**Hand-over after the visit to the simulator customer**

They sell racing and flight games to homes, shops and amusement parks, and want a six-axis motion simulator platform: a base, and a moving cockpit frame that takes the buyer's own seat, wheel, pedals and three screens. They expect 200 a year.

**Motion**
- Payload 150 kg: rider, seat, controls and screens.
- 240 mm each way fore-and-aft and sideways, 300 mm vertically, at 250 mm/s vertically.
- Their motion profiles use 18° each way in roll and pitch, and 32° in yaw.

**Room and supply**
- Parked without screens: at most 2.2 × 2.0 m.
- Guests get in without a step, so the seat mounts no higher than 650 mm.
- At most 220 kg bare.
- It stands free. No drilling, on floors up to 8 mm out of flat.
- One 230 V, 16 A socket; 3.2 kW rated.

**What it carries**
- Seats on M8 bolts, 452 mm apart across and 321 mm fore-and-aft.
- Screens up to 7 kg each, VESA 75.
- Shifter or handbrake on either side: a 200 N pull, and a guest leaning on the mount with 500 N.
- Pedals: 1,000 N on their mount from braking or climbing in. Reach adjusts by 150 mm.

**Duty and safety**
- Indoors, ten hours a day, with dust and spilt drinks.
- Rider and attendant can each stop it. It comes to rest under control (EN 60204-1, category 1) within half a second.
- After a stop or power cut the cockpit must stay where it is.

**Cost and our shop**

Works cost should stay under €8,000. We are a steel fabricator with a small machine shop. Tooling can be a few thousand euros in all, and two fitters do the final assembly.

The designer's answer:

**Getting six motions under a low seat**

1. **Six identical legs between base and cockpit.** Stacked slides and tilt frames would need a different drive for each axis, and the lowest would carry all the others. Six equal legs work in parallel, and 200 machines need 1,200 of them, which spreads the cost of two extrusion dies. Whether these and the jigs keep within the tooling limit is still to be priced.

2. **The cockpit hangs between the upper joints.** A leg with 300 mm of stroke is 987 mm from ball to ball when closed, so its upper ball is 940 mm above the floor. A deck on top of the joints would miss the 650 mm seat limit by at least 290 mm. I sling the seat plate below them, with its top at 582 mm.

3. **Joint positions.** Lower balls are 592 mm out along each base arm and 150 mm to each side. Upper balls are 852 mm out and 35 mm to each side.
   - Vertical travel: √(1,287² − 586²) − 794 = 352 mm.
   - At 150 mm of rise, 270 mm of surge or sway uses 13 to 284 mm of stroke.
   - Yaw runs out of stroke at 28°, and roll at 16 to 17° about a low centre. With the joints there, more of either needs a longer stroke and so longer legs, which raise the upper joints. The stroke must grow to 350 mm, for 36° of yaw and 18° of roll; the seat rises √(1,037² − 586²) − 794 = 61 mm, and the joints' swing and the load at the worst pose need recalculating.

**Driving and holding a leg**

4. **Ball screw, 16 × 5 mm, driven directly.** With 90 kg allowed for the cockpit, the parked load is 240 × 9.81 / (6 × 0.804) = 488 N a leg. A 1.27 N m servo gives 1.27 × 2π × 0.9 / 0.005 = 1.44 kN rated, and 4.3 kN at its 3.8 N m peak. Its drive is set to stop at 3 N m, or 3.4 kN; leg and frame are sized for the full 4.3 kN, except the upper studs' seats. A trapezoidal screw at about 35 % efficiency would give 560 N, almost nothing beyond the static load. At 3,000 rpm the leg makes 250 mm/s. The cockpit then rises at 281 mm/s or more, because the legs lean.

5. **A brake in each servo.** A ball screw runs back under load. The 2 N m spring-applied brake holds 2 × 2π / (0.9 × 0.005) = 2.8 kN. I estimate 2.3 kN at the worst pose, still to be tested. That is thin under a rider: the brake must be 3 N m, for 4.2 kN, in a dearer servo. The leg has 1 mm to spare behind the servo, so whether one fits must still be checked.

6. **Thrust goes round the motor.** Two 7201 angular contact bearings, back to back, take it into the rear cap. Four stainless tie rods lead it to a 12.7 mm tail plate. In a pull, their M5 screws see 4,300 / 4 / 14.2 = 76 MPa; in a push, the bearing retainer's four M4 screws see 4,300 / 4 / 8.78 = 122 MPa.

7. **Barrel and guide.** The 75 mm square barrel is extruded 6063 with four inner ribs. Two acetal keys straddle ribs and stop the nut turning. A PTFE-lined bush guides the 30 mm chromed rod. Polyurethane buffers lie 3 mm beyond each end of the stroke.

8. **Bought ball joints, M16 × 1.5.** They cost less than machined universal joints. Each upper stud is clamped to its post by an M12 screw drawn to 50 kN. The servo's full peak would put 4.3 kN × 50 mm = 215 N m on that seat, which opens at about 240 N m. The post's two seats are therefore masked when it is coated, so that no paint can creep under the clamp. Tightening scatters by more than the 25 N m between, so the drives are set to stop at 3 N m, or 170 N m here. The stronger brake, closing on a moving leg, could still put 4.2 kN × 50 mm = 210 N m on the seat, also within that scatter: the seat must be wider or the screw's stretch measured, and then tested.

**Standing free**

9. **A Y of three folded arms.** The levelling feet are about 100 mm from the lower balls in plan, so leg loads reach the floor inside each foot and the arms mostly tie the feet together. Arms and feet are 3.04 mm sheet closed by a 2.28 mm sole: a light box that also ducts the cables. The six feet adjust ±5 mm.

10. **Limited acceleration.** The controller allows 0.4 g in the middle of the envelope and 0.2 g at its edge. Laden, I estimate that the pads lift at 0.47 and 0.27 g. That is too close to tipping: the feet must stand wider, how far to be worked out with the longer legs.

**A frame for other people's equipment**

11. **One mitred loop of 48 × 2.5 mm S355 tube.** A leg's full 4.3 kN acts 132 mm from a bridge's centreline. If one stay took all 569 N m it would see 147 MPa, against a yield of 355 MPa. Fatigue at the welds and the posts' holes has yet to be worked out.

12. **Seat plate, 3.04 mm S355**, on three cross members, with slots for the seat bolts.

13. **Pedal beam, 100 × 50 × 2.5 mm, between two cheeks.** Holes every 59 mm give 177 mm of reach. A welded stop allows only one hole toward the rider, because the pedal plate then passes the front legs with an estimated 60 mm. That can crush a foot, so a welded guard stands 150 mm high along each side of the plate. Whether it also keeps in a foot on a raised pedal is to be tested. Bystanders still need a fence whose gate trips the stop. The guards and the longer stroke both change the 60 mm, which must be worked out again. With 1,000 N on the plate's front edge, the beam sees 732 N m / 7,480 mm³ = 98 MPa at its cable slot.

14. **Screens on 34 mm tubes that slide in collets**, with 100 mm of travel. Beams of 45 × 90 mm are tall enough for the VESA 75 pattern.

15. **Side shelves on folded 6.35 mm pedestals**, bolted through the seat plate into the front cross member.

**Power, stops and spilt drinks**

16. **48 V servos with built-in drives.** No cabinet of six drives is needed, which serves the cost aim. The controller holds them to 60 A together, or 2.9 kW.

17. **The stop needs no processor.** A two-channel safety relay drops the run signal and each leg ramps down at 1 m/s², so 250 mm/s takes 0.25 s. At 0.5 s the relay cuts torque and closes the brakes. A mains failure starts the same ramp.

18. **Electrics box on the front arm.** Air enters through upright walls only. Whatever falls through the top fan lands on the resistor, the upper tray or a drip roof, not on terminals.

19. **One hybrid cable to each leg**, through the hollow arm to an M23 socket. The servo's own lead loops from there.

**Making it**
- Base, plates, shelves and box: laser-cut and folded, with no press tools at 200 a year. Base and frame are welded in jigs, then powder coated.
- Tubes: sawn, with milled mitres where three tubes meet.
- Box tubes: welded crush sleeves at their M8 through bolts.
- Barrel and coupling housing: extruded, then machined. Caps: milled aluminium.
- Bought: servos, ball screws, bearings, ball joints, seals, supplies, safety relay, contactor and stop buttons.

**Assembly and service**
1. Weld and coat the base; fit levelling feet and sockets.
2. Build up the tray, draw in the cables, add the upper tray and drip roof, close the cover.
3. Hold the welded cockpit frame on a stand over the base.
4. Join piston and rod to the ball screw's nut. Then build each leg from its rear cap: bearings, this spindle, barrel, front cap, upper joint, coupling, servo, tail.
5. Screw in the lower stud with the leg leaning outward, swing it in, and fasten the upper stud.
6. Add pedals, wheel deck, shelves and screen bracket; run for 72 hours.

A leg comes out whole. Plugged ports give access to the coupling screw and, when parked, to the ball screw for grease.

**Check against the brief**
- Payload 150 kg: rated force covers the parked load. The estimated 2.3 kN at the worst pose exceeds the continuous rating, so the controller must cut long holds there short; how short is to be tested.
- Surge and sway 240 mm: met, 270 mm at 150 mm of rise. Vertical 300 mm: met, 352 mm. Vertical speed 250 mm/s: met, 281 mm/s.
- Pitch 18°: met only near 187 mm of rise and about a low centre, with no margin until the stroke grows. Roll 18°: missed, 16 to 17°. Yaw 32°: missed, 28°. Combined motions are scaled back further.
- Size 2.2 × 2.0 m: met, 2.0 × 1.8 m parked; about 2.1 m long with the pedals furthest forward.
- Seat height: met, 582 mm. With the longer stroke it is 643 mm, and 648 mm with the feet screwed out by their last 5 mm. The 2 mm left is less than a welded frame varies, so the seat plate must then hang lower: to be measured.
- Mass 220 kg: a piece-by-piece sum gives 199 kg, to which longer legs and wider feet will add. To be weighed.
- Socket: 2.9 kW is 12.5 A before supply losses. The supply is rated at 3.2 kW. To draw no more than that it must be over 90 % efficient, or the 60 A limit must come down. Input current to be measured.
- Standing free: floor adjustment met, 10 mm in all for 8 mm. The lift margin is too small until the feet stand wider, and then to be tested.
- Seat fixings: met, M8 slots 452 × 321 mm apart. Screens: VESA 75 pattern met; the bracket's stress and shake under three 7 kg screens are to be worked out.
- Side mounts: estimated local stress of 140 to 180 MPa in S355 under 500 N, and less than 0.9 mm at the grip under 200 N. To be tested. Pedestals of 4.76 mm would see up to 320 MPa, too near the yield of 355 MPa; 6.35 mm gives 320 × (4.76 / 6.35)² = 180 MPa.
- Pedals: reach 150 mm met, 177 mm. Under 1,000 N the beam's 98 MPa is below S235's yield of 235 MPa, but notch and fatigue at its slot are to be worked out; the webs under the pedal plate, and a step on its outer corner, are to be tested.
- Stop: the rider has a button on the right shelf, the attendant one on a 2.5 m lead; 0.25 s ramp of the 0.5 s allowed, met by calculation. Holding after a stop or power cut: open until the 3 N m brakes are in, then to be tested.
- Ten-hour duty, dust and drinks: to be tested, once the servos' heat and the life of screws, bearings and joints are worked out.
- Works cost: not costed, to be priced against €8,000. Common legs, built-in drives, bought joints and steelwork without press tools serve it.
- Two fitters: a stand carries the frame for them; their hours are to be timed.

**Not yet fit to lift a rider**

The longer stroke, the lower seat plate, stronger brakes, a surer clamp for the upper studs, wider feet and the fence are not yet in the model that follows. They, the hold times and the pedals' clearance from the legs hold up its release.

design.py (build123d, millimetres) builds the pieces and their assembly, and ends with product, the parts list, where each made piece names the folder of its shop programs. Its other words: bodies: what moves as one, the first standing still; joins: how the copies of a body hold; joints: a tree, each at 0 in the pose drawn; stops: copies that meet at the end of a range; loops: pins that close a linkage; couples: gears, screws, belts and cables; cables: drawn only; order: each copy with the way it comes from, and how far; show: about six seconds of the product at work; carries: the load of its use; yearly: how many are made in a year; spec: the ratings, loads, sizes and flows of such a product; drives: what moves each axis; tools: tool points with their payload; unit: two parts of one bought reducer or screw. Part 1 of 4:

FILE: design.py
"""Six-axis racing simulator: a Y-shaped base, six electric cylinders and a slung cockpit with a triple-screen bracket.

The rider faces -x, so the left side is -y."""
import math

from build123d import *


# Stock sheet and its bend radii
THIN, SHEET, PLATE, THICK = 1.52, 3.04, 4.76, 6.35
RADIUS = {THIN: 1.6, SHEET: 3.2, THICK: 10}
THIN_BEND, BEND, THICK_BEND = (t + RADIUS[t] for t in (THIN, SHEET, THICK))
GAP = 0.2  # play of a plate beside the wall that it is fixed to

# Fasteners
PITCH = {3: 0.5, 4: 0.7, 5: 0.8, 6: 1, 8: 1.25, 10: 1.5, 12: 1.75}
FINE = 1.5
CLEAR = {3: 3.4, 4: 4.5, 5: 5.5, 6: 6.6, 8: 9, 10: 11, 12: 13}
COUNTERBORE = {5: 9.5, 6: 11, 12: 19}
CLINCH_HOLE, STANDOFF_HOLE, WELD_NUT_HOLE = {4: 5.4, 5: 6.4}, 4.2, {5: 7, 8: 10.5}
WASHER_T, LUG_T, JAM_NUT_T = 0.6, 1, 8
LEAD_IN, RELIEF, RELIEF_DEPTH = 0.5, 3.15, 1.1

# Base: three T-shaped arms, each along its own +x
ARMS = (180, -60, 60)
ARM_W, BASE_TOP = 156, 74
GROUND_GAP = 8  # under the walls, with the floor pads at the middle of their travel
FOOT_IN, FOOT_W, FOOT_TOP, FOOT_SLOPE = 543, 140, 356, 36
FOOT_MID = FOOT_IN + FOOT_W / 2
DRAIN_D, DRAIN_Z, DRAIN_AT = 9, 36, 114
ANCHOR_Y, NOTCH, NOTCH_Y = 124, (50, 4), 132  # in each foot's outer wall
EXIT_AT, EXIT_Z = 488, 42  # a hole for each leg's lead
EXIT_D, EXIT_THREAD_L, SOCKET_BACK = 25, 10, 18  # the rear-mounted M23 socket in it has an M25x1.5 body
PLUG_RING, PLUG_RING_L, PLUG_NOSE, PLUG_L = 23, 9, 18, 62  # M23x1 coupling
SOCKET_MOUTH = EXIT_THREAD_L + PLUG_RING_L + 1
PAD_AT, PAD_PLATE = (658, 225), (120, 30, 6.35)  # at the feet's outer corners
PAD_FLATS, PAD_H, PAD_THREAD, PAD_STUD, PAD_TRAVEL = 36, 7, 10, 20, 5  # levelling pads; a flat spanner turns them through the gap under the walls
SOLE_Z = PAD_H + PAD_TRAVEL
SOLE_T, HAND_HOLE, HAND_HOLES = 2.28, (130, 80), (140, 300, 460)
FOOT_HOLE, FOOT_HOLE_PITCH = (120, 70), 145  # three more in the sole, under the foot
BACKING, BACKING_CORNER = (110, 80, 9.53), 20
POST_D, POST_AT, POST_TAP = 35, (597, 109), 20

# Ball joints: lower centres in an arm's frame, upper ones in a node's
LOW_BALL, HIGH_BALL = (592, 150, 146), (852, 35, 940)
BALL_D, HOUSING_D, NECK_D = 32, 48, 14
SEAM, SEAM_AT = 0.6, 4  # between a ball's housing and its retaining ring, toward the mouth
LOW_SWING, HIGH_SWING = 40, 35  # with the legs on their buffers in any combination, 37 and 30 are used
JOINT_THREAD, LOW_STUD, HIGH_STUD, TAIL_STUD = 16, 40, 50, 22
PILOT_D, PILOT_H, PILOT_TAPER = 18, 4, 15  # an upper stud's short taper, which centres it in its post

# Leg: stations along its axis from the lower ball; its +x is the side of the servo's drive
STROKE, LEAD = 300, 5
OVERTRAVEL = 3  # from each end of the stroke to its buffer
LEG_SPINS = (20, -20, -20, 15, 20, -20)  # each leg is free to turn between its two balls
TAIL_AT, MOTOR_AT, REAR_CAP_AT, BARREL_AT, FRONT_CAP_AT, NOSE_AT, NOSE_END, ROD_END, HEAD_AT = 71, 238, 337, 357, 825, 857, 876, 887, 904
SQUARE, CORNER = 75, 5
TAIL_T, TIE_PITCH, TIE_D, TIE_STUD, TIE_TAP, TIE_FLATS = 12.7, 62, 8, 12, 14, (7, 8)
MOTOR_W, MOTOR_L, MOTOR_FLANGE, ENCODER_L = 60, 144, 8, 48
MOTOR_PILOT, MOTOR_PCD, MOTOR_TAP, SHAFT_D, SHAFT_L = 50, 70, 14, 14, 30  # 60 mm servo flange
DRIVE_OUT, DRIVE_W, DRIVE_L = 62, 58, 150
OUTLET_AT, OUTLET_D, OUTLET_L = 49, 16, 8  # the gland of the servo's lead
MOTOR_TORQUE, MOTOR_PEAK, MOTOR_RPM, EFFICIENCY = 1.27, 3, 3000, 0.9  # the drives are set to stop at 3 N m of the servo's 3.8, to spare the upper studs' seats
COUPLING_AT, COUPLING_D, HUB_L, JAW_L = 253, 32, 17, 12
ACCESS_AT, ACCESS_Y, ACCESS_D = 260, -11, 16
HOUSING_SCREWS, HOUSING_GRIP = (32, 60), 40
BARREL_BORE, RIB_W, RIB_AT, PORT_PITCH, PORT_TAP = 62, 8, 26, 58, 18
GROOVE, GROOVE_AT, T_SLOT_AT = 4, 21, 9
SPIGOT_D, SPIGOT_H, REGISTER_D, REGISTER_H = 51.6, 5, 49.96, 4
ORING, ORING_CORD, ORING_GROOVE = 64, 1.5, (2, 1.15)
BREATHER_D, BREATHER_TAP, VENT_D, VENT_AT = 10, 7, 4, 28.5
GREASE_D, GREASE_HOLE, GREASE_AT, GREASE_CLOCK = 10, 5, 45, 135  # a port in the barrel and a hole in the piston, in line when parked
BEARING_BORE, BEARING_PITCH, BEARING_D, BEARING_W, BEARING_PROUD, SHOULDER_D = 12, 22.5, 32, 10, 0.7, 27  # two 7201; a pair may be 0.5 narrow
RETAINER_D, RETAINER_T, RETAINER_PCD, RETAINER_TAP = 49, 5, 41, 9
SCREW_D, JOURNAL_D, SCREW_HOLE, TIP_AT, LOCK_NUT_T = 16, 10, 18, 790, 8
NUT_D, NUT_L, NUT_FLANGE, NUT_FLANGE_T, NUT_FLATS, NUT_PCD = 28, 42, 48, 10, 40, 38  # DIN 69051 form B
NUT_HOLES, NUT_TAP = (45, 90, 135, 225, 270, 315), 12
LOW_BUFFER, HIGH_BUFFER, BUFFER_SEAT = 20, 12, 3
PISTON_D, PISTON_BODY, PISTON_NECK = 50, 60, 38
KEY_L, KEY_W, KEY_FLOOR, KEY_TOP, KEY_PLAY = 40, 16, 20, 29.5, 0.25
ROD_D, ROD_BORE, ROD_PLAY = 30, 22, 0.06  # f7 once it is chromed
ROD_THREAD, ROD_THREAD_L, PLUG_THREAD, PLUG_THREAD_L = 28, 45, 24, 28
COLLAR_D, COLLAR_T, COLLAR_FLATS, PLUG_STUD = 36, 6, 32, 33
GUIDE_L, CLIP_GROOVE = 12, 8
NOSE_D = 46
BUSH_D, BUSH_L, BUSH_PRESS = 34, 40, 0.06  # ISO 3547 wrapped bush
WIPER_D, WIPER_T, WIPER_LIP, WIPER_LAND = 38, 5, 35.5, 2  # ISO 6195 A groove
REAR_CAP_T, FRONT_CAP_T, CAP_SINK = BARREL_AT - REAR_CAP_AT, NOSE_AT - FRONT_CAP_AT, 7
BEARING_AT = REAR_CAP_AT - REGISTER_H - BEARING_PROUD
SCREW_AT = COUPLING_AT + HUB_L + JAW_L + 2
NUT_AT = BARREL_AT + SPIGOT_H - BUFFER_SEAT + LOW_BUFFER + OVERTRAVEL
PISTON_AT = NUT_AT + NUT_FLANGE_T
PISTON_L = FRONT_CAP_AT - SPIGOT_H - HIGH_BUFFER - OVERTRAVEL - STROKE - PISTON_AT
ROD_AT = PISTON_AT + PISTON_L - ROD_THREAD_L

# Electrics box on the front arm
BOX_X, BOX_L, BOX_TOP, SHOULDER = -362, 605, 182, 55
BOX_FRONT, TRAY_FLOOR = BOX_X - BOX_L / 2, BASE_TOP + THIN
TRAY_W, TRAY_SIDE = ARM_W - 2 * (THIN + GAP), 112
COVER_SCREWS, COVER_SCREW_Z, COVER_SLOT = [-158 - 142 * k for k in range(4)], 101, (14, 5.5)
FAN, FAN_T, FAN_X, FAN_PITCH, FAN_FLANGE, FAN_HUB, GUARD_WIRE = 140, 25, -305, 124.5, 4, 46, 1.6
TRAY_SCREWS, TRAY_SCREW_Y = (-630, -78), 55
LOOM_X, LOOM_D = -88, 40
INLET_Y, INLET_Z, INLET_CUT, INLET_PITCH = 16, 102, (48, 28), 64  # IEC 60320 C20
SUPPLY, SUPPLY_X, SUPPLY_EARS = (326, 107, 41), -443, (240, 124)
TRAY_WINDOW = (220, 85)  # under the power supply, and closed by the arm's top
CONTACTOR_AT, CONTACTOR_EARS = (-244, 26), 54
TRAY_EARTHS, COVER_EARTH, EAR_T = [(-646, -32), (-622, -32)], (-634, 130), 2
SPACER, UPPER_TRAY, UPPER_TRAY_X, UPPER_LIP = 45, (332, 148), -458, 8  # over the power supply
ROOF_SPACER, ROOF_W, ROOF_EAVE, ROOF_RIDGE, ROOF_FALL = 65, 144, -304, -233, 4  # between the fan and the terminals
RELAY, RELAY_X, RELAY_FEET, RELAY_FOOT_T = (114.5, 99, 22.5), -112, 110, 3  # the safety relay lies on its side
CONTROL_SUPPLY, CONTROL_SUPPLY_AT, CONTROL_SUPPLY_EARS = (91, 39.5, 28.5), (-566, -50), (83, 31)
RESISTOR, RESISTOR_TAB, RESISTOR_AT = (185, 80, 40), 15, (-410, -15)
BOARD_T, BOARD_INSET, STANDOFF = 1.6, 5, 10
POWER_BOARD, POWER_X, POWER_PROPS = (104, 132), -167, [(-47, 0), (0, 0)]  # two more posts take the push on its terminals and plugs
LEG_PLUG_X, SIGNAL_X, LEG_PLUG_PITCH, BUS_X, BUS_Y, CHOPPER_PLUG, BUS_PLUG = 29, 42, 19, -44, (40, 14), (-45, -36), (22, -61)  # on the power board
CONTROL_BOARD, CONTROL_AT = (96, 96), (-572, 24)
CONTROL_PLUG_X, STOP_PLUG_X, USB_X, LIGHT_X = 32, 42, 8, -14  # on the controller board
CONTROL_PLUGS = {"24 V in": (CONTROL_PLUG_X - 1, -33), "Servo bus": (CONTROL_PLUG_X, -16), "Contactor": (CONTROL_PLUG_X, 3), "Supply": (CONTROL_PLUG_X, 18), "Fan": (CONTROL_PLUG_X, 30),
                 "Thermal switch": (STOP_PLUG_X, -32), "Safety relay": (STOP_PLUG_X, -10.5), "Attendant's stop": (STOP_PLUG_X, 14.5), "Rider's stop": (STOP_PLUG_X, 31)}
VENT_SLOT, VENT_PITCH, VENT_Z, SIDE_VENTS = (54, 4), 8, 146, ((-448, 19), (-171, 10))  # in the right side
END_SLOT, END_VENTS = (34, 4), ((-1, -47, 6), (1, 0, 16))  # in the front and the rear end wall
GLAND_D, GLANDS_AT, AERIAL_D, AERIAL_AT = 12, [(-330, 158), (-358, 158)], 6.5, (-548, 160)
FAN_LEAD_AT, FAN_GROMMET = (-275, 168), (10, 4)
STATION, STATION_AT, STATION_BUTTONS, COIL_X, COIL_R = (106, 68, 53), (-230, 260), (-22, 26), -380, 70  # the attendant's stop and reset buttons and their coiled lead
LEG_CABLE, BUS_CABLE, RIDER_CABLE, LEAD_CABLE, WIRE = 9, 6, 5, 4, 3

# Cockpit: one mitred loop of tube through three nodes, each along its own +x
NODES = (0, -120, 120)
TUBE_D, TUBE_WALL = 48, 2.5
SILL_END, BRIDGE_END = (420, 214, 555), (745, 90, 1018)
HIGH_POST_D, HIGH_POST_PLAY, POST_PROUD, POST_SINK = 28, 0.1, 26, 5
SEAT_Z, SEAT_EDGE, SEAT_LAP = SILL_END[2] + TUBE_D / 2, 405, 3
SEAT_SLOT, SEAT_SLOT_Y, SEAT_SLOT_PITCH, SEAT_ROWS = (24, 9), 226, 35, (221, -100)
FRONT_HOLES = (-364, 86, 29)  # a row along the front edge: its x, and the y of the outer and the smaller inner pair
CROSS, CROSS_WALL, MIDDLE_CROSS_X, REAR_CROSS_X = 40, 2, 25, 300
FRONT_CROSS_X = -185  # under both pedestals, of the wheel bar's tube
BEAM, BEAM_WALL, BEAM_CORNER, BEAM_Z, BEAM_ENDS = (100, 50), 2.5, 5, 434, (-1010, -45)
BEAM_PITCH = 59
BEAM_PLAY, SCREEN_PLAY = 0.8, 0.6  # each side of a box tube in its fork, for its tolerance and the paint
BEAM_HOLES = [-112 - BEAM_PITCH * k for k in range(12)]
BEAM_BOLTS, BEAM_SLOT, BEAM_SLOT_X = (BEAM_HOLES[0], BEAM_HOLES[2]), (150, 50), -414
CHEEK_FRONT, CHEEK_ROW = -360, 476
CHEEK_WINDOW, CHEEK_WINDOW_AT = (100, 44), (-85, 528)
BEAM_STOP = (24, 30)  # on the beam's right side: it lets the pedals come one hole nearer, and no more
PEDAL_AT, PEDAL_TILT, PEDAL = (-1096, 561), 11, (345, 455)
PEDAL_GUARD = (PEDAL[0] - 20, 150)  # between the plate's rounded corners
CRADLE_WEB, CRADLE_TAB, CRADLE_TABS = (72, 338), (24, 3), (91, 245)  # its tabs stand in slots of the pedal plate, and are plug-welded flush
CRADLE_NOSE = (15, 10, 30)  # carries the plate's front row of slots: its start, and its depth at tip and root
CRADLE_PIVOT, CRADLE_EAR, CRADLE_KEEL = BEAM_HOLES[-1], (-750, 468), 388
STAY_FOOT, STAY_HEAD, STAY_W, STAY_STEP = (-992, BEAM_Z), (-1004, 508), 32, 18
SOCKET_END, ELBOW_X, ARM_D = -795, -1103, 34
ARM_TAIL, ARM_STOP_X, STOP_ACCESS = -585, -600, 11  # the stop screw meets the collet sleeve 100 out
SLEEVE_SPIGOT, SLEEVE_COLLAR, COLLET_THREAD, COLLET_CONE, COLLET_L, COLLET_PLAY, COLLET_GRIP = 90, 15, 45, 40, 9, 0.4, 0.05
COLLET_THREAD_L, COLLET_SLIT = 20, 4
COLLET_NUT, COLLET_NUT_L, COLLET_LIP, COLLET_PROUD = 55, 30, 5, 7
WHEEL_BAR, WHEEL_BAR_WALL, WHEEL_BAR_X = (80, 30), 2, -676
CRUSH_D, CRUSH_WALL, CRUSH_HOLE = 12, 1.5, 12.1  # sleeves that keep a bolt from crushing a box tube
DECK_BOLTS = [(x, y) for x in (-24, 24) for y in (-112, 112)]
DECK_Z, DECK_W, DECK_REAR, DECK_EYE = BRIDGE_END[2] + WHEEL_BAR[1] / 2, 260, -467, (-484, 1085)
WHEEL_AT, WHEEL_TILT, WHEEL_L, WHEEL_FLANGE, WHEEL_BOLTS = (-604, 1067), 9, 170, 26, (20, 95)
SHELF, SHELF_AT, SHELF_LIP, SHELF_BOLTS = (350, 120), (-217, 370, 829), 45, 110
BUTTON_D, BUTTON_Y = 22, 395  # the rider's stop button fits either shelf
PEDESTAL_Y, PEDESTAL_X, PEDESTAL_FLANGE, PEDESTAL_BOLTS = 325, ((-300, -142), (-230, -105)), 42, 48
SCREEN, SCREEN_WALL, SCREEN_CORNER = (45, 90), 1.5, 3
SCREEN_X, SCREEN_Y, SCREEN_Z, WING_SWEEP, WING_L = -1060, 424, 1450, 45, 665
CORNER_BOLTS, CORNER_SIDE_BOLT, CORNER_L = (41, 76, 111), 93, 138
HEAD_PLATE_T, HEAD_PLATE_L = 6.35, 124  # between an upright and its corner bracket
VESA, WING_SLOT, WING_SLOT_AT, WING_PIN_AT = 75, (140, 7), 518, 630  # VESA 75
OVAL, WING_OVAL_AT, CENTRE_OVAL_AT = (60, 24), 450, 150

# The controller's envelope: each way from the middle, turning about a point that lies this high when parked. Each limit holds alone, but roll and yaw only with the longer stroke: 300 mm ends them at 16 and 28. Together, their shares add up to 1 at most.
ENVELOPE, SWING_Z = {"surge": 270, "sway": 270, "roll": 18, "pitch": 18, "yaw": 32}, 200

LOW = (Align.CENTER, Align.CENTER, Align.MIN)
HIGH = (Align.CENTER, Align.CENTER, Align.MAX)
X, Y, Z = Vector(1, 0, 0), Vector(0, 1, 0), Vector(0, 0, 1)


def sin(angle):
    return math.sin(math.radians(angle))


def cos(angle):
    return math.cos(math.radians(angle))


def tan(angle):
    return math.tan(math.radians(angle))


def around(angle, point, side=1):
    """A point of an arm's or node's frame, on either side of its middle."""
    return Vector(point[0], side * point[1], point[2]).rotate(Axis.Z, angle)


def frame(origin, z_dir, toward):
    """A place with its z along z_dir and its x as near to toward as can be."""
    z_dir = z_dir.normalized()
    return Plane(origin, x_dir=toward - z_dir * toward.dot(z_dir), z_dir=z_dir).location


def heading(place, way=Z):
    return (place * Pos(way)).position - place.position


def other_side(place):
    """Where the mirrored piece lies."""
    flip = lambda v: Vector(v.X, -v.Y, v.Z)
    return frame(flip(place.position), flip(heading(place)), flip(heading(place, X)))


def corners(length, width=None):
    return [(i * length / 2, j * (width or length) / 2) for i in (-1, 1) for j in (-1, 1)]


def circle_of(diameter, angles=(45, 135, 225, 315)):
    return [(diameter / 2 * cos(a), diameter / 2 * sin(a)) for a in angles]


def outline(points, plane=Plane.XY):
    return plane * Face(Wire.make_polygon([Vector(*p) for p in points]))


def profile(points):
    """Half the section of a round piece, as radius and height."""
    return outline(points, Plane.XZ)


def fold(a, b, angle, t, plane=Plane.XY):
    """Bends the sheet on plane along its edge a to b, up for a positive angle. The flange lies left of that edge; its plane starts at the middle of the bend's end."""
    p, q, up = plane.from_local_coords(a), plane.from_local_coords(b), plane.z_dir
    along = (q - p).normalized()
    axis = Axis(p + up * (t + RADIUS[t]), along) if angle > 0 else Axis(p - up * RADIUS[t], -along)
    revolve(Face(Wire.make_polygon([p, q, q + up * t, p + up * t])), axis, abs(angle))
    turn = Axis((0, 0, 0), axis.direction)
    return Plane(axis.position + ((p + q) / 2 - axis.position).rotate(turn, abs(angle)), x_dir=along, z_dir=up.rotate(turn, abs(angle)))


def flat(plane, points):
    """Points of a side view (x, z) on an upright flange's plane."""
    return [tuple(plane.to_local_coords(Vector(x, plane.origin.Y, z)))[:2] for x, z in points]


def tapped(d, depth, pitch=None):
    """A blind thread with its tap drill's hole, below each current place."""
    pitch = pitch or PITCH[d]
    Cylinder(d / 2, depth, align=HIGH, mode=Mode.SUBTRACT)
    Cylinder((d - pitch) / 2, depth + 3 * pitch, align=HIGH, mode=Mode.SUBTRACT)


def hexagon(flats):
    return RegularPolygon(flats / 2, 6, major_radius=False)


# ---------------------------------------------------------------- where legs and tubes lie

SIDES = [(arm, side) for arm in ARMS for side in (1, -1)]
LOW_BALLS = [around(arm, LOW_BALL, side) for arm, side in SIDES]
HIGH_BALLS = [around(arm + 60 * side, HIGH_BALL, -side) for arm, side in SIDES]
LEG_L = (HIGH_BALLS[0] - LOW_BALLS[0]).length
LEGS = [frame(low, high - low, around(arm, (1, 0, 0))) * Rot(0, 0, spin) for (arm, _), low, high, spin in zip(SIDES, LOW_BALLS, HIGH_BALLS, LEG_SPINS)]
POST_RISE = Vector(LOW_BALL) - Vector(*POST_AT, BASE_TOP)
POST_LEAN, POST_L = POST_RISE.get_angle(Z), POST_RISE.length - LOW_STUD
POST_CUT = Plane((0, 0, -POST_L - SHEET / cos(POST_LEAN)), z_dir=(sin(POST_LEAN), 0, cos(POST_LEAN)))
LOW_STUDS = [frame(low, around(arm, tuple(POST_RISE), side), Z) for (arm, side), low in zip(SIDES, LOW_BALLS)]
HIGH_RISE = Vector(BRIDGE_END[0] - HIGH_BALL[0], 0, BRIDGE_END[2] - HIGH_BALL[2])
HIGH_POST_L = round(HIGH_RISE.length + POST_PROUD - HIGH_STUD)
HIGH_STUDS = [frame(high, around(arm + 60 * side, tuple(HIGH_RISE)), Z) for (arm, side), high in zip(SIDES, HIGH_BALLS)]
HEADS = [frame(stud.position, heading(leg), heading(stud)) for leg, stud in zip(LEGS, HIGH_STUDS)]


class Member:
    """A round tube along its own x from a to b. It is mitred to the tubes that run from a to the points before, and from b to those after."""

    def __init__(self, a, b, before=(), after=(), up=Z):
        along = (b - a).normalized()
        self.place = frame(a, up - along * up.dot(along), along)
        self.length = (b - a).length
        own = lambda v: heading(self.place.inverse(), v)
        self.cuts = [Plane((0, 0, 0), z_dir=own((p - a).normalized() - along)) for p in before] or [Plane((0, 0, 0), z_dir=-X)]
        self.cuts += [Plane((self.length, 0, 0), z_dir=own((p - b).normalized() + along)) for p in after] or [Plane((self.length, 0, 0), z_dir=X)]
        self.free = heading(self.place, -self.cuts[0].z_dir - self.cuts[max(len(before), 1)].z_dir)


def sill_end(node, side):
    return around(node, SILL_END, side)


def bridge_end(node, side):
    return around(node, BRIDGE_END, side)


KNEE = bridge_end(-120, -1)
SOCKET_TIP, ELBOW = Vector(SOCKET_END, KNEE.Y, KNEE.Z), Vector(ELBOW_X, KNEE.Y, KNEE.Z)
UPRIGHT_TOP = Vector(SCREEN_X, -SCREEN_Y, SCREEN_Z - SCREEN[1] / 2 - SCREEN_PLAY - SHEET - HEAD_PLATE_T)
KNEE_NORMAL = (sill_end(-120, -1) - KNEE).cross(X)
SILL = Member(sill_end(-120, 1), sill_end(0, -1), [bridge_end(-120, 1)], [bridge_end(0, -1)])
STAY = Member(sill_end(0, -1), bridge_end(0, -1), [sill_end(-120, 1)], [bridge_end(0, 1)])
FRONT_STAY = Member(sill_end(-120, -1), KNEE, [sill_end(120, 1)], [bridge_end(-120, 1), SOCKET_TIP], KNEE_NORMAL)
REAR_BRIDGE = Member(bridge_end(0, -1), bridge_end(0, 1), [sill_end(0, -1)], [sill_end(0, 1)], HIGH_RISE)
SIDE_BRIDGE = Member(KNEE, bridge_end(-120, 1), [sill_end(-120, -1), SOCKET_TIP], [sill_end(-120, 1)], around(-120, tuple(HIGH_RISE)))
SOCKET = Member(KNEE, SOCKET_TIP, [sill_end(-120, -1), bridge_end(-120, 1)])
SCREEN_ARM = Member(Vector(ARM_TAIL, KNEE.Y, KNEE.Z), ELBOW, [], [UPRIGHT_TOP], UPRIGHT_TOP - ELBOW)
ARM_STOP = SCREEN_ARM.place * Pos(ARM_TAIL - ARM_STOP_X, 0, ARM_D / 2)
UPRIGHT = Member(ELBOW, UPRIGHT_TOP, [SOCKET_TIP], [], X)
UPRIGHT.cuts[1] = Plane((UPRIGHT.length, 0, 0), z_dir=heading(UPRIGHT.place.inverse()))
SILL_OUT = sill_end(0, 1).dot(around(60, (1, 0, 0)))


# ---------------------------------------------------------------- base

def arm_channel(front):
    half, start, wall = ARM_W / 2 - BEND, ARM_W / 2 * tan(30), BASE_TOP - GROUND_GAP - BEND
    with BuildPart() as arm:
        with BuildSketch():
            add(outline([(0, 0), (half * tan(30), -half), (FOOT_IN, -half), (FOOT_IN, half), (half * tan(30), half)]))
            if front:
                with Locations((-LOOM_X, 0)):
                    Circle(LOOM_D / 2 + 6, mode=Mode.SUBTRACT)
                with Locations([(-TRAY_SCREWS[1], side * TRAY_SCREW_Y) for side in (1, -1)]):
                    Circle(WELD_NUT_HOLE[5] / 2, mode=Mode.SUBTRACT)
        extrude(amount=SHEET)
        for a, b in (((start, half), (FOOT_IN, half)), ((FOOT_IN, -half), (start, -half))):
            side = fold(a, b, -90, SHEET)
            with BuildSketch(side):
                Rectangle(FOOT_IN - start, wall, align=(Align.CENTER, Align.MIN))
                for x, z, d in ((DRAIN_AT, DRAIN_Z, DRAIN_D), (EXIT_AT, EXIT_Z, EXIT_D + 2 * GAP)):
                    with Locations(flat(side, [(x, z - BASE_TOP + SHEET)])):
                        Circle(d / 2, mode=Mode.SUBTRACT)
            extrude(amount=SHEET)
    return arm.part


def make_front_arm():
    return arm_channel(front=True)


def make_rear_arm():
    return arm_channel(front=False)


def foot_shell(front):
    """Each ramp is welded to both walls over its whole length, bend reliefs included, and the four corner seams are dressed flush."""
    half, wall = FOOT_W / 2 - BEND, BASE_TOP - GROUND_GAP - BEND
    end, neck = FOOT_TOP / 2 - BEND * tan(FOOT_SLOPE / 2), ARM_W / 2 - SHEET
    reach = lambda depth: FOOT_TOP / 2 + (BEND + depth) / tan(FOOT_SLOPE)
    ramp = (BASE_TOP - GROUND_GAP - SHEET * cos(FOOT_SLOPE)) / sin(FOOT_SLOPE) - BEND * tan(FOOT_SLOPE / 2)
    seat = Vector(*POST_AT) - POST_RISE * (SHEET / 2 / POST_RISE.Z)
    seat_length = POST_D / cos(POST_LEAN) + SHEET * tan(POST_LEAN) + 2 * GAP
    with BuildPart() as foot:
        with BuildSketch():
            Rectangle(2 * half, 2 * end)
            for side in (1, -1):  # each post stands in a slot, which places and clocks it
                with Locations((seat.X - FOOT_MID, side * seat.Y)):
                    SlotOverall(seat_length, POST_D + 2 * GAP, rotation=math.degrees(math.atan2(side * POST_RISE.Y, POST_RISE.X)), mode=Mode.SUBTRACT)
            with Locations((-half, 0)):
                Rectangle(2 * BEND, ARM_W - 2 * BEND)
            if front:
                with Locations([(-TRAY_SCREWS[0] - FOOT_MID, side * TRAY_SCREW_Y) for side in (1, -1)]):
                    Circle(WELD_NUT_HOLE[5] / 2, mode=Mode.SUBTRACT)
        extrude(amount=SHEET)
        with BuildSketch(fold((half, end), (half, -end), -90, SHEET)):
            add(outline([(-reach(0), 0), (reach(0), 0), (reach(wall), wall), (-reach(wall), wall)]))
            with Locations([(side * ANCHOR_Y, BASE_TOP - BEND - DRAIN_Z) for side in (1, -1)]):
                Circle(WELD_NUT_HOLE[8] / 2, mode=Mode.SUBTRACT)
            with Locations([(side * NOTCH_Y, wall) for side in (1, -1)]):
                RectangleRounded(NOTCH[0], 2 * NOTCH[1], 2, mode=Mode.SUBTRACT)
        extrude(amount=SHEET)
        for side in (1, -1):
            with BuildSketch(fold(*[(-half, side * neck), (-half, side * end)][::side], -90, SHEET)):
                add(outline([(side * (y - (neck + end) / 2), depth) for y, depth in ((neck, 0), (reach(0), 0), (reach(wall), wall), (neck, wall))][::side]))
            extrude(amount=SHEET)
            with BuildSketch(fold((-side * half, side * end), (side * half, side * end), -FOOT_SLOPE, SHEET)):
                Rectangle(2 * half, ramp, align=(Align.CENTER, Align.MIN))
                with Locations((0, BEND)):
                    Rectangle(FOOT_W - 2 * (SHEET + GAP), ramp - BEND, align=(Align.CENTER, Align.MIN))
            extrude(amount=SHEET)
    return foot.part


def make_front_foot():
    return foot_shell(front=True)


def make_rear_foot():
    return foot_shell(front=False)


def make_sole():
    """Closes an arm and its foot into a box section; the cables are drawn through its hand holes"""
    neck, near, far = ARM_W / 2 - SHEET, FOOT_IN + SHEET + GAP, FOOT_IN + FOOT_W - SHEET - GAP
    tip = FOOT_TOP / 2 + (BASE_TOP - SOLE_Z - SOLE_T) / tan(FOOT_SLOPE) - SHEET / sin(FOOT_SLOPE) - GAP
    half = [(neck * tan(30), neck), (near, neck), (near, tip), (far, tip)]
    with BuildPart() as sole:
        with BuildSketch():
            add(outline([(0, 0), *[(x, -y) for x, y in half], *half[::-1]]))
            with Locations([(x, 0) for x in HAND_HOLES]):
                SlotOverall(*HAND_HOLE, mode=Mode.SUBTRACT)
            with Locations((FOOT_MID, 0)), GridLocations(0, FOOT_HOLE_PITCH, 1, 3):
                SlotOverall(*FOOT_HOLE, rotation=90, mode=Mode.SUBTRACT)
            with Locations([(PAD_AT[0], side * PAD_AT[1]) for side in (1, -1)]):
                Circle(CLEAR[PAD_THREAD] / 2, mode=Mode.SUBTRACT)
        extrude(amount=SOLE_T)
    return sole.part


def make_pad_plate():
    """Takes a floor pad's stud, and leads its load across the sole to the foot's walls"""
    with BuildPart() as plate:
        with BuildSketch():
            with Locations((FOOT_MID - PAD_AT[0], 0)):
                RectangleRounded(*PAD_PLATE[:2], 5)
            Circle(PAD_THREAD / 2, mode=Mode.SUBTRACT)
        extrude(amount=PAD_PLATE[2])
    return plate.part


def make_backing_plate():
    with BuildPart() as plate:
        with BuildSketch():
            RectangleRounded(*BACKING[:2], BACKING_CORNER)
        extrude(amount=BACKING[2])
    return plate.part


def make_lower_post():
    with BuildPart() as post:
        Cylinder(POST_D / 2, POST_L + POST_D, align=HIGH)
        chamfer(post.edges().sort_by(Axis.Z)[-1], 1)
        split(bisect_by=POST_CUT)
        tapped(JOINT_THREAD, POST_TAP, FINE)
    return post.part


# ---------------------------------------------------------------- electrics box

def board_holes(size):
    return corners(size[0] - 2 * BOARD_INSET, size[1] - 2 * BOARD_INSET) + (POWER_PROPS if size == POWER_BOARD else [])


def moved(points, x, y=0):
    return [(x + u, y + v) for u, v in points]


SUPPLY_HOLES = corners(*SUPPLY_EARS)
CONTACTOR_HOLES = [(0, side * CONTACTOR_EARS / 2) for side in (1, -1)]
RESISTOR_HOLES = [(way * (RESISTOR[0] + RESISTOR_TAB) / 2, 0) for way in (1, -1)]
SUPPLY_STUDS, CONTACTOR_STUDS, RESISTOR_STUDS = moved(SUPPLY_HOLES, SUPPLY_X), moved(CONTACTOR_HOLES, *CONTACTOR_AT), moved(RESISTOR_HOLES, *RESISTOR_AT)
FAN_HOLES = corners(FAN_PITCH)
TRAY_HOLES = [(x, side * TRAY_SCREW_Y) for x in TRAY_SCREWS for side in (1, -1)]
POWER_POSTS, CONTROL_POSTS = moved(board_holes(POWER_BOARD), POWER_X), moved(board_holes(CONTROL_BOARD), *CONTROL_AT)
UPPER_Z = TRAY_FLOOR + EAR_T + SPACER
POWER_Z, CONTROL_Z = BASE_TOP + STANDOFF, UPPER_Z + STANDOFF
CONTROL_SUPPLY_POSTS = moved(corners(*CONTROL_SUPPLY_EARS), *CONTROL_SUPPLY_AT)
ROOF_POSTS, ROOF_Z = POWER_POSTS[:4], POWER_Z + BOARD_T + ROOF_SPACER


def make_tray():
    """Carries the electrics; its end walls are the ends of the box."""
    half_l, half_w = BOX_L / 2 - THIN_BEND, TRAY_W / 2 - THIN_BEND
    with BuildPart() as tray:
        with BuildSketch():
            Rectangle(2 * half_l, 2 * half_w)
            for places, d in ((SUPPLY_STUDS + CONTACTOR_STUDS + TRAY_EARTHS, 4), (TRAY_HOLES, CLEAR[5]), (POWER_POSTS, STANDOFF_HOLE), ([(LOOM_X, 0)], LOOM_D)):
                with Locations(moved(places, -BOX_X)):
                    Circle(d / 2, mode=Mode.SUBTRACT)
            with Locations((SUPPLY_X - BOX_X, 0)):
                RectangleRounded(*TRAY_WINDOW, 10, mode=Mode.SUBTRACT)
        extrude(amount=THIN)
        for way in (1, -1):
            side = fold((-way * (half_l - THIN), way * half_w), (way * (half_l - THIN), way * half_w), 90, THIN)
            with BuildSketch(side):
                Rectangle(2 * (half_l - THIN), TRAY_SIDE - BASE_TOP - THIN_BEND, align=(Align.CENTER, Align.MIN))
                with Locations(flat(side, [(x - BOX_X, COVER_SCREW_Z - BASE_TOP) for x in COVER_SCREWS])):
                    Circle(CLINCH_HOLE[5] / 2, mode=Mode.SUBTRACT)
            extrude(amount=THIN)
        for way, y, count in END_VENTS:
            with BuildSketch(fold((way * half_l, way * half_w), (way * half_l, -way * half_w), 90, THIN)):
                Rectangle(2 * half_w, BOX_TOP - SHOULDER - THIN_BEND - BASE_TOP - THIN, align=(Align.CENTER, Align.MIN))
                with Locations((-way * y, INLET_Z - BASE_TOP - THIN_BEND)), GridLocations(VENT_PITCH, 0, count, 1):
                    SlotOverall(*END_SLOT, rotation=90, mode=Mode.SUBTRACT)
                if way < 0:
                    with Locations((INLET_Y, INLET_Z - BASE_TOP - THIN_BEND)):
                        Rectangle(INLET_CUT[0] + 0.6, INLET_CUT[1] + 0.6, mode=Mode.SUBTRACT)
                        with GridLocations(INLET_PITCH, 0, 2, 1):
                            Circle(CLINCH_HOLE[4] / 2, mode=Mode.SUBTRACT)
            extrude(amount=THIN)
    return tray.part


def make_upper_tray():
    """Carries the controller and its supply in the incoming air, and the brake resistor under the fan. Its lip sends drips off to the sides"""
    length, half = UPPER_TRAY[0] - THIN_BEND, UPPER_TRAY[1] / 2
    with BuildPart() as tray:
        with BuildSketch() as floor:
            with Locations((-THIN_BEND / 2, 0)):
                Rectangle(length, 2 * half)
            fillet(floor.vertices().group_by(Axis.X)[0], 5)
            for places, d in ((SUPPLY_STUDS, CLEAR[4]), (RESISTOR_STUDS, 4), (CONTROL_POSTS + CONTROL_SUPPLY_POSTS, STANDOFF_HOLE)):
                with Locations(moved(places, -UPPER_TRAY_X)):
                    Circle(d / 2, mode=Mode.SUBTRACT)
        extrude(amount=THIN)
        rear = (length - THIN_BEND) / 2
        with BuildSketch(fold((rear, half), (rear, -half), 90, THIN)):
            Rectangle(2 * half, UPPER_LIP - THIN_BEND, align=(Align.CENTER, Align.MIN))
        extrude(amount=THIN)
    return tray.part


def make_drip_roof():
    """What falls through the fan lands here or on the upper tray, and never on a terminal. Behind its ridge it carries the safety relay, and is waisted to let the air up"""
    half, rear, wall = ROOF_W / 2, RELAY_X - RADIUS[THIN], RELAY[2] - 5
    with BuildPart() as roof:
        with BuildSketch():
            add(outline([(ROOF_RIDGE, -half), (rear, -half), (rear, half), (ROOF_RIDGE, half)]))
            with Locations((POWER_X, half), (POWER_X, -half)):
                RectangleRounded(POWER_BOARD[0] - 30, ROOF_W - RELAY[1], 6, mode=Mode.SUBTRACT)
            with Locations(ROOF_POSTS):
                Circle(CLEAR[3] / 2, mode=Mode.SUBTRACT)
        extrude(amount=THIN)
        with BuildSketch(fold((ROOF_RIDGE, -half), (ROOF_RIDGE, half), -ROOF_FALL, THIN)):
            Rectangle(ROOF_W, ROOF_RIDGE - ROOF_EAVE, align=(Align.CENTER, Align.MIN))
        extrude(amount=THIN)
        with BuildSketch(fold((rear, half), (rear, -half), 90, THIN)):
            Rectangle(ROOF_W, wall, align=(Align.CENTER, Align.MIN))
            with Locations((0, RELAY[2] / 2 - RADIUS[THIN])), GridLocations(RELAY_FEET, 0, 2, 1):
                Circle(4 / 2, mode=Mode.SUBTRACT)
        extrude(amount=THIN)
    return roof.part


def make_box_cover():
    """Air comes in through upright walls only, and leaves through the fan on top."""
    top, half_w = BOX_L / 2 - SHOULDER, ARM_W / 2 - THIN_BEND
    half_l, wall = top - THIN_BEND * tan(22.5), BOX_TOP - BASE_TOP - THIN_BEND
    edge = [(top + THIN_BEND, 0), (BOX_L / 2, SHOULDER - THIN_BEND), (BOX_L / 2, wall)]
    own = lambda x, z: (x - BOX_X, z - BOX_TOP + THIN)
    with BuildPart() as cover:
        with BuildSketch():
            Rectangle(2 * half_l, 2 * half_w)
            with Locations((FAN_X - BOX_X, 0)):
                Circle(FAN / 2 - 4, mode=Mode.SUBTRACT)
                with Locations(FAN_HOLES):
                    Circle(CLINCH_HOLE[4] / 2, mode=Mode.SUBTRACT)
        extrude(amount=THIN)
        for way in (1, -1):
            side = fold((-way * half_l, way * half_w), (way * half_l, way * half_w), -90, THIN)
            with BuildSketch(side):
                add(outline(edge + [(-x, y) for x, y in edge[::-1]]))
                with Locations(flat(side, [own(x, COVER_SCREW_Z) for x in COVER_SCREWS])):
                    SlotOverall(*COVER_SLOT, rotation=90, mode=Mode.SUBTRACT)
                if way > 0:  # air inlets, and the ways for the USB-C and lighting plugs, in the right side
                    for x, count in SIDE_VENTS:
                        with Locations(flat(side, [own(x, VENT_Z)])), GridLocations(VENT_PITCH, 0, count, 1):
                            SlotOverall(*VENT_SLOT, rotation=90, mode=Mode.SUBTRACT)
                    for x, z, size in ((USB_X, 1.6, (14, 9)), (LIGHT_X, 7, (11, 11))):
                        with Locations(flat(side, [own(CONTROL_AT[0] + x, CONTROL_Z + BOARD_T + z)])):
                            RectangleRounded(*size, 3, mode=Mode.SUBTRACT)
                for places, d in ((GLANDS_AT, GLAND_D + 2 * GAP), ([AERIAL_AT], AERIAL_D + GAP), ([FAN_LEAD_AT], FAN_GROMMET[0])) if way > 0 else (([COVER_EARTH], 4),):
                    with Locations(flat(side, [own(*at) for at in places])):
                        Circle(d / 2, mode=Mode.SUBTRACT)
            extrude(amount=THIN)
            ramp = SHOULDER / sin(45) - THIN_BEND * tan(22.5)
            with BuildSketch(fold((way * half_l, way * half_w), (way * half_l, -way * half_w), -45, THIN)):
                Rectangle(2 * half_w, ramp, align=(Align.CENTER, Align.MIN))
                with Locations((0, 2 * THIN_BEND)):
                    Rectangle(TRAY_W, ramp - 2 * THIN_BEND, align=(Align.CENTER, Align.MIN))
            extrude(amount=THIN)
    return cover.part


def bare_board(size):
    with BuildPart() as board:
        with BuildSketch():
            Rectangle(*size)
            with Locations(board_holes(size)):
                Circle(3.2 / 2, mode=Mode.SUBTRACT)
        extrude(amount=BOARD_T)
    return board.part


def make_power_board():
    return bare_board(POWER_BOARD)


def make_controller_board():
    return bare_board(CONTROL_BOARD)


def make_power_supply():
    """Fans in front, terminals behind, and its maker's mounting brackets at the sides."""
    length, width, height = SUPPLY
    with BuildPart() as supply:
        Box(length, width, height, align=LOW)
        with BuildSketch():
            with GridLocations(SUPPLY_EARS[0], 0, 2, 1):
                RectangleRounded(24, SUPPLY_EARS[1] + 14, 3)
            with Locations(SUPPLY_HOLES):
                Circle(CLEAR[4] / 2 + 0.5, mode=Mode.SUBTRACT)
        extrude(amount=EAR_T)
        with Locations((length / 2, 0, height - 8)):
            Box(24, width - 4, 16)
        with Locations([(-length / 2, side * 24, height / 2) for side in (1, -1)]):
            Cylinder(17, 4, rotation=(0, 90, 0), mode=Mode.SUBTRACT)
    return supply.part


def make_control_supply():
    """Potted, with covered terminals between the ears at each end."""
    length, width, height = CONTROL_SUPPLY
    with BuildPart() as supply:
        with BuildSketch():
            RectangleRounded(length, width, 2)
            with Locations(corners(*CONTROL_SUPPLY_EARS)):
                Circle(CLEAR[3] / 2, mode=Mode.SUBTRACT)
        extrude(amount=EAR_T)
        Box(length - 20, width, height, align=LOW)
        Box(length, width - 19, height / 2, align=LOW)
    return supply.part


def make_safety_relay():
    """Its two feet lie on x = 0, its plug-in terminals face -x."""
    depth, height, width = RELAY
    with BuildPart() as relay:
        Box(depth, height, width, align=(Align.MAX, Align.CENTER, Align.CENTER))
        chamfer(relay.edges().filter_by(Axis.Y).group_by(Axis.X)[-1], 2)
        with GridLocations(0, height, 1, 2), Locations((-depth, 0)):
            Box(24, 30, width, mode=Mode.SUBTRACT)
        with BuildSketch(Plane.YZ):
            SlotOverall(RELAY_FEET + 12, 12)
            with GridLocations(RELAY_FEET, 0, 2, 1):
                Circle(CLEAR[4] / 2, mode=Mode.SUBTRACT)
        extrude(amount=-RELAY_FOOT_T)
    return relay.part


def make_contactor():
    with BuildPart() as contactor:
        with BuildSketch():
            SlotOverall(CONTACTOR_EARS + 12, 16, rotation=90)
            with Locations(CONTACTOR_HOLES):
                Circle(CLEAR[4] / 2, mode=Mode.SUBTRACT)
        extrude(amount=EAR_T)
        Cylinder(20, 46, align=LOW)
        with GridLocations(20, 0, 2, 1):
            Cylinder(5, 54, align=LOW)
    return contactor.part


def make_brake_resistor():
    length, width, height = RESISTOR
    with BuildPart() as resistor:
        with BuildSketch():
            RectangleRounded(length + 2 * RESISTOR_TAB, width - 10, 3)
            with Locations(RESISTOR_HOLES):
                Circle(CLEAR[5] / 2, mode=Mode.SUBTRACT)
        extrude(amount=EAR_T)
        Box(length, width, height, align=LOW)
        with Locations((0, 0, height - 3)), GridLocations(0, 8, 1, 9):
            Box(length, 4, 3, align=LOW, mode=Mode.SUBTRACT)
    return resistor.part


def make_mains_inlet():
    with BuildPart() as inlet:
        with BuildSketch():
            RectangleRounded(INLET_PITCH + 12, INLET_CUT[1] + 6, 4)
            with GridLocations(INLET_PITCH, 0, 2, 1):
                Circle(CLEAR[4] / 2, mode=Mode.SUBTRACT)
        extrude(amount=3)
        Box(*INLET_CUT, 40, align=HIGH)
        with Locations((-7, 0, 3)):
            Box(29, 21, 20, align=HIGH, mode=Mode.SUBTRACT)
        with Locations((16, 0, 3)):
            Box(11, 20, 3, align=LOW)
    return inlet.part


def make_fan():
    """A round shroud between two square flanges; its rotor is drawn as one with it"""
    bore = FAN - 3
    with BuildPart() as fan:
        with BuildSketch(Plane.XY, Plane.XY.offset(FAN_T - FAN_FLANGE)):
            RectangleRounded(FAN, FAN, 7)
            with Locations(FAN_HOLES):
                Circle(CLEAR[4] / 2, mode=Mode.SUBTRACT)
        extrude(amount=FAN_FLANGE)
        Cylinder(FAN / 2 - GAP, FAN_T, align=LOW)
        Hole(bore / 2)
        Cylinder(FAN_HUB / 2, FAN_T, align=LOW)
        with Locations((0, 0, FAN_T - 2)), PolarLocations(0, 2, 45, 180):
            Box(bore + 1, 5, 2, align=LOW)
        with PolarLocations((FAN_HUB + bore) / 4 - 3, 7), Locations((0, 0, FAN_T / 2 - 1)):
            Box((bore - FAN_HUB) / 2, 26, 1.5, rotation=(35, 0, 0))
    return fan.part


def make_fan_guard():
    """Wire rings on two crossed spokes; the wire is drawn square"""
    with BuildPart() as guard:
        with BuildSketch():
            for r in range(FAN // 2 - 2, 10, -8):
                Circle(r + GUARD_WIRE / 2)
                Circle(r - GUARD_WIRE / 2, mode=Mode.SUBTRACT)
            with PolarLocations(0, 2, 45, 180):
                Rectangle(FAN_PITCH / cos(45), 2 * GUARD_WIRE)
            with Locations(FAN_HOLES):
                Circle(CLEAR[4] / 2 + GUARD_WIRE + GAP)
                Circle(CLEAR[4] / 2, mode=Mode.SUBTRACT)
        extrude(amount=GUARD_WIRE)
    return guard.part


def make_aerial():
    with BuildPart() as aerial:
        revolve(profile([(0, -10), (AERIAL_D / 2, -10), (AERIAL_D / 2, 0), (5, 0), (5, 12), (3.5, 45), (0, 46)]))
    return aerial.part


def make_stop_station():
    with BuildPart() as station:
        with BuildSketch():
            RectangleRounded(*STATION[:2], 6)
        extrude(amount=STATION[2])
        fillet(station.edges().group_by(Axis.Z)[-1], 3)
    return station.part


def make_stop_button():
    with BuildPart() as button:
        revolve(profile([(0, 0), (14, 0), (14, 10), (9, 10), (9, 18), (20, 18), (20, 25), (13, 30), (0, 31)]))
    return button.part


def make_reset_button():
    with BuildPart() as button:
        revolve(profile([(0, 0), (14, 0), (14, 10), (11.5, 10), (11.5, 9), (0, 9)]))
    return button.part


def make_rider_stop():
    """Mushroom head and collar, and below them the threaded barrel with its two contacts."""
    with BuildPart() as button:
        revolve(profile([(0, -40), (10, -40), (10, -16), (BUTTON_D / 2, -16), (BUTTON_D / 2, 0), (14.5, 0), (14.5, 6), (9, 6), (9, 12), (15, 12), (15, 18), (10, 22), (0, 23)]))
    return button.part


def make_gland():
    with BuildPart() as gland:
        with BuildSketch():
            hexagon(15)
        extrude(amount=3.5)
        revolve(profile([(0, -8), (GLAND_D / 2, -8), (GLAND_D / 2, 5.5), (8.35, 5.5), (8.35, 17), (6, 22), (0, 22)]))
        Hole(6.5 / 2)
    return gland.part


def make_arm_socket():
    """Fitted from inside the arm; its nut and the plug are outside."""
    with BuildPart() as socket:
        with BuildSketch():
            hexagon(30)
        extrude(amount=-4)
        revolve(profile([(0, -SOCKET_BACK), (10, -SOCKET_BACK), (10, 0), (EXIT_D / 2, 0), (EXIT_D / 2, EXIT_THREAD_L), (PLUG_RING / 2, EXIT_THREAD_L), (PLUG_RING / 2, SOCKET_MOUTH),
                         (PLUG_NOSE / 2 + 0.1, SOCKET_MOUTH), (PLUG_NOSE / 2 + 0.1, 4), (0, 4)]))
    return socket.part


def make_grommet(hole, bore, wall):
    r, lip, barb = hole / 2, hole / 2 + 2, hole / 2 + 0.8
    with BuildPart() as grommet:
        revolve(profile([(bore / 2, -2), (r - 0.5, -2), (barb, 0), (r, 0), (r, wall), (lip, wall), (lip, wall + 2), (bore / 2, wall + 2)]))
    return grommet.part


def make_floor_pad():
    """A hexagon base with a thin, hard sole, on a threaded stud."""
    r, top = PAD_THREAD / 2, PAD_H + PAD_STUD
    with BuildPart() as pad:
        with BuildSketch(Plane.XY.offset(2)):
            hexagon(PAD_FLATS)
        extrude(amount=PAD_H - 2)
        revolve(profile([(0, 0), (PAD_FLATS / 2 - 1, 0), (PAD_FLATS / 2 - 1, PAD_H), (r, PAD_H), (r, top - 1), (r - 1, top), (0, top)]))
    return pad.part


# ---------------------------------------------------------------- electric cylinder

def cap_outline():
    with BuildSketch() as sketch:
        RectangleRounded(SQUARE, SQUARE, CORNER)
    return sketch.sketch


def barrel_section():
    """Four ribs on the diagonals centre the caps and guide the piston's keys; two sides have slots for magnetic switches."""
    with BuildSketch() as section:
        RectangleRounded(SQUARE, SQUARE, CORNER)
        Circle(BARREL_BORE / 2, mode=Mode.SUBTRACT)
        with PolarLocations(RIB_AT, 4, 45):
            Rectangle(RIB_W, RIB_W, align=(Align.MIN, Align.CENTER))
        with Locations(corners(PORT_PITCH)):
            Circle((6 - PITCH[6]) / 2, mode=Mode.SUBTRACT)
        with PolarLocations(SQUARE / 2, 4), GridLocations(0, 2 * GROOVE_AT, 1, 2):
            RectangleRounded(2 * GROOVE, GROOVE, 1, mode=Mode.SUBTRACT)
        with PolarLocations(SQUARE / 2, 2, 90), GridLocations(0, 2 * T_SLOT_AT, 1, 2):
            Rectangle(GROOVE, 3, mode=Mode.SUBTRACT)
            with Locations((-2.6, 0)):
                RectangleRounded(2.4, 5, 0.5, mode=Mode.SUBTRACT)
    return section.sketch

def make_barrel():
    length = FRONT_CAP_AT - BARREL_AT
    with BuildPart() as barrel:
        extrude(barrel_section(), length)
        for end in (Pos(0, 0, length), Rot(180, 0, 0)):
            with Locations(end), Locations(corners(PORT_PITCH)):
                Cylinder(6 / 2, PORT_TAP, align=HIGH, mode=Mode.SUBTRACT)
        with Locations(Pos(-SQUARE / 2, 0, PISTON_AT + GREASE_AT - BARREL_AT) * Rot(0, -90, 0)):
            Cylinder(GREASE_D / 2, SQUARE / 4, align=HIGH, mode=Mode.SUBTRACT)
    return barrel.part


def make_tail_plate():
    with BuildPart() as plate:
        extrude(cap_outline(), TAIL_T)
        Hole(JOINT_THREAD / 2)
        with Locations(corners(TIE_PITCH)):
            Hole(CLEAR[5] / 2)
    return plate.part


def make_tie_rod():
    """Four of them carry the thrust round the servo."""
    r, length, neck = TIE_D / 2, MOTOR_AT - TAIL_AT - TAIL_T, (6 - 1.4 * PITCH[6]) / 2
    with BuildPart() as tie:
        revolve(profile([(0, 0), (r, 0), (r, length), (neck, length), (neck, length + 2), (3, length + 2), (3, length + TIE_STUD - 0.7), (neck, length + TIE_STUD), (0, length + TIE_STUD)]))
        with Locations(Rot(180, 0, 0)):
            tapped(5, TIE_TAP)
        with Locations((0, 0, length)), GridLocations(0, TIE_FLATS[0] + TIE_D, 1, 2):
            Box(TIE_D, TIE_D, TIE_FLATS[1], align=HIGH, mode=Mode.SUBTRACT)
    return tie.part


def make_coupling_housing():
    """One bore takes the servo's pilot and the rear cap's register."""
    length = REAR_CAP_AT - MOTOR_AT
    with BuildPart() as housing:
        extrude(cap_outline(), length)
        Hole(MOTOR_PILOT / 2)
        chamfer([e for e in housing.edges().filter_by(GeomType.CIRCLE) if e.radius > CORNER + 1], LEAD_IN)
        with Locations(Rot(180, 0, 0)):
            with Locations(circle_of(MOTOR_PCD)):
                tapped(5, MOTOR_TAP)
            with Locations(corners(TIE_PITCH)):
                tapped(6, TIE_TAP)
            with Locations(corners(*HOUSING_SCREWS)):
                CounterBoreHole(CLEAR[5] / 2, COUNTERBORE[5] / 2, length - HOUSING_GRIP)
        with Locations(Pos(SQUARE / 2, ACCESS_Y, ACCESS_AT - MOTOR_AT) * Rot(0, 90, 0)):
            Cylinder(ACCESS_D / 2, SQUARE / 2, align=HIGH, mode=Mode.SUBTRACT)
    return housing.part


def oring_groove(z):
    """Its section, upward from z."""
    (width, depth), r = ORING_GROOVE, (ORING + ORING_CORD) / 2
    return profile([(r - width / 2, z), (r + width / 2, z), (r + width / 2, z + depth), (r - width / 2, z + depth)])


def make_rear_cap():
    """Holds the thrust bearings."""
    top, seat, c = REAR_CAP_T + SPIGOT_H, 2 * BEARING_W - BEARING_PROUD - REGISTER_H, LEAD_IN
    with BuildPart() as cap:
        extrude(cap_outline(), REAR_CAP_T)
        revolve(profile([(0, -REGISTER_H), (REGISTER_D / 2 - c, -REGISTER_H), (REGISTER_D / 2, c - REGISTER_H), (REGISTER_D / 2, 0),
                         (SPIGOT_D / 2, REAR_CAP_T), (SPIGOT_D / 2, top - c), (SPIGOT_D / 2 - c, top), (0, top)]))
        revolve(profile([(0, -REGISTER_H), (BEARING_D / 2 + c, -REGISTER_H), (BEARING_D / 2, c - REGISTER_H), (BEARING_D / 2, seat), (SHOULDER_D / 2, seat), (SHOULDER_D / 2, seat + 1.5),
                         (SCREW_HOLE / 2, seat + 1.5), (SCREW_HOLE / 2, top - BUFFER_SEAT), (NUT_D / 2, top - BUFFER_SEAT), (NUT_D / 2, top), (0, top)]), mode=Mode.SUBTRACT)
        revolve(oring_groove(REAR_CAP_T - ORING_GROOVE[1]), mode=Mode.SUBTRACT)
        with Locations(Rot(180, 0, 0)):
            with Locations(corners(PORT_PITCH)):
                CounterBoreHole(CLEAR[6] / 2, COUNTERBORE[6] / 2, CAP_SINK)
            with Locations(corners(*HOUSING_SCREWS)):
                tapped(5, NUT_TAP)
            with Locations((0, 0, REGISTER_H)), Locations(circle_of(RETAINER_PCD)):
                tapped(4, RETAINER_TAP)
        with Locations(Pos(SQUARE / 2, 0, REAR_CAP_T / 2) * Rot(0, 90, 0)):
            tapped(BREATHER_D, BREATHER_TAP, 1)
        with Locations((VENT_AT, 0, REAR_CAP_T)):
            Cylinder(VENT_D / 2, REAR_CAP_T / 2, align=HIGH, mode=Mode.SUBTRACT)
    return cap.part


def make_front_cap():
    """Holds the rod's bush, and its wiper behind a lip."""
    top, seat, c = NOSE_END - FRONT_CAP_AT, BUSH_L - SPIGOT_H, LEAD_IN
    lip = top - WIPER_LAND
    with BuildPart() as cap:
        extrude(cap_outline(), FRONT_CAP_T)
        revolve(profile([(0, -SPIGOT_H), (SPIGOT_D / 2 - c, -SPIGOT_H), (SPIGOT_D / 2, c - SPIGOT_H), (SPIGOT_D / 2, 0), (NOSE_D / 2, FRONT_CAP_T), (NOSE_D / 2, top - 1.5), (NOSE_D / 2 - 1.5, top), (0, top)]))
        revolve(profile([(0, -SPIGOT_H), (BUSH_D / 2 + c, -SPIGOT_H), (BUSH_D / 2, c - SPIGOT_H), (BUSH_D / 2, seat), (ROD_D / 2 + 0.5, seat), (ROD_D / 2 + 0.5, lip - WIPER_T),
                         (WIPER_D / 2, lip - WIPER_T), (WIPER_D / 2, lip), (WIPER_LIP / 2, lip), (WIPER_LIP / 2, top - c), (WIPER_LIP / 2 + c, top), (0, top)]), mode=Mode.SUBTRACT)
        revolve(oring_groove(0), mode=Mode.SUBTRACT)
        with Locations((0, 0, FRONT_CAP_T)), Locations(corners(PORT_PITCH)):
            CounterBoreHole(CLEAR[6] / 2, COUNTERBORE[6] / 2, CAP_SINK)
        with Locations(Pos(SQUARE / 2, 0, FRONT_CAP_T / 2) * Rot(0, 90, 0)):
            tapped(BREATHER_D, BREATHER_TAP, 1)
        with Locations((VENT_AT, 0, 0)):
            Cylinder(VENT_D / 2, FRONT_CAP_T / 2, align=LOW, mode=Mode.SUBTRACT)
    return cap.part


def ring(outside, bore, length, edge=LEAD_IN):
    with BuildPart() as part:
        with BuildSketch():
            Circle(outside / 2)
            Circle(bore / 2, mode=Mode.SUBTRACT)
        extrude(amount=length)
        if edge:
            chamfer(part.edges().filter_by(GeomType.CIRCLE), edge)
    return part.part


def make_rod_bush():
    return ring(BUSH_D + BUSH_PRESS, ROD_D, BUSH_L)


def make_tip_guide():
    return ring(ROD_BORE - 0.4, JOURNAL_D, GUIDE_L)


def make_retainer():
    with BuildPart() as retainer:
        add(ring(RETAINER_D, SHOULDER_D, RETAINER_T))
        with Locations(circle_of(RETAINER_PCD)):
            Hole(CLEAR[4] / 2)
    return retainer.part
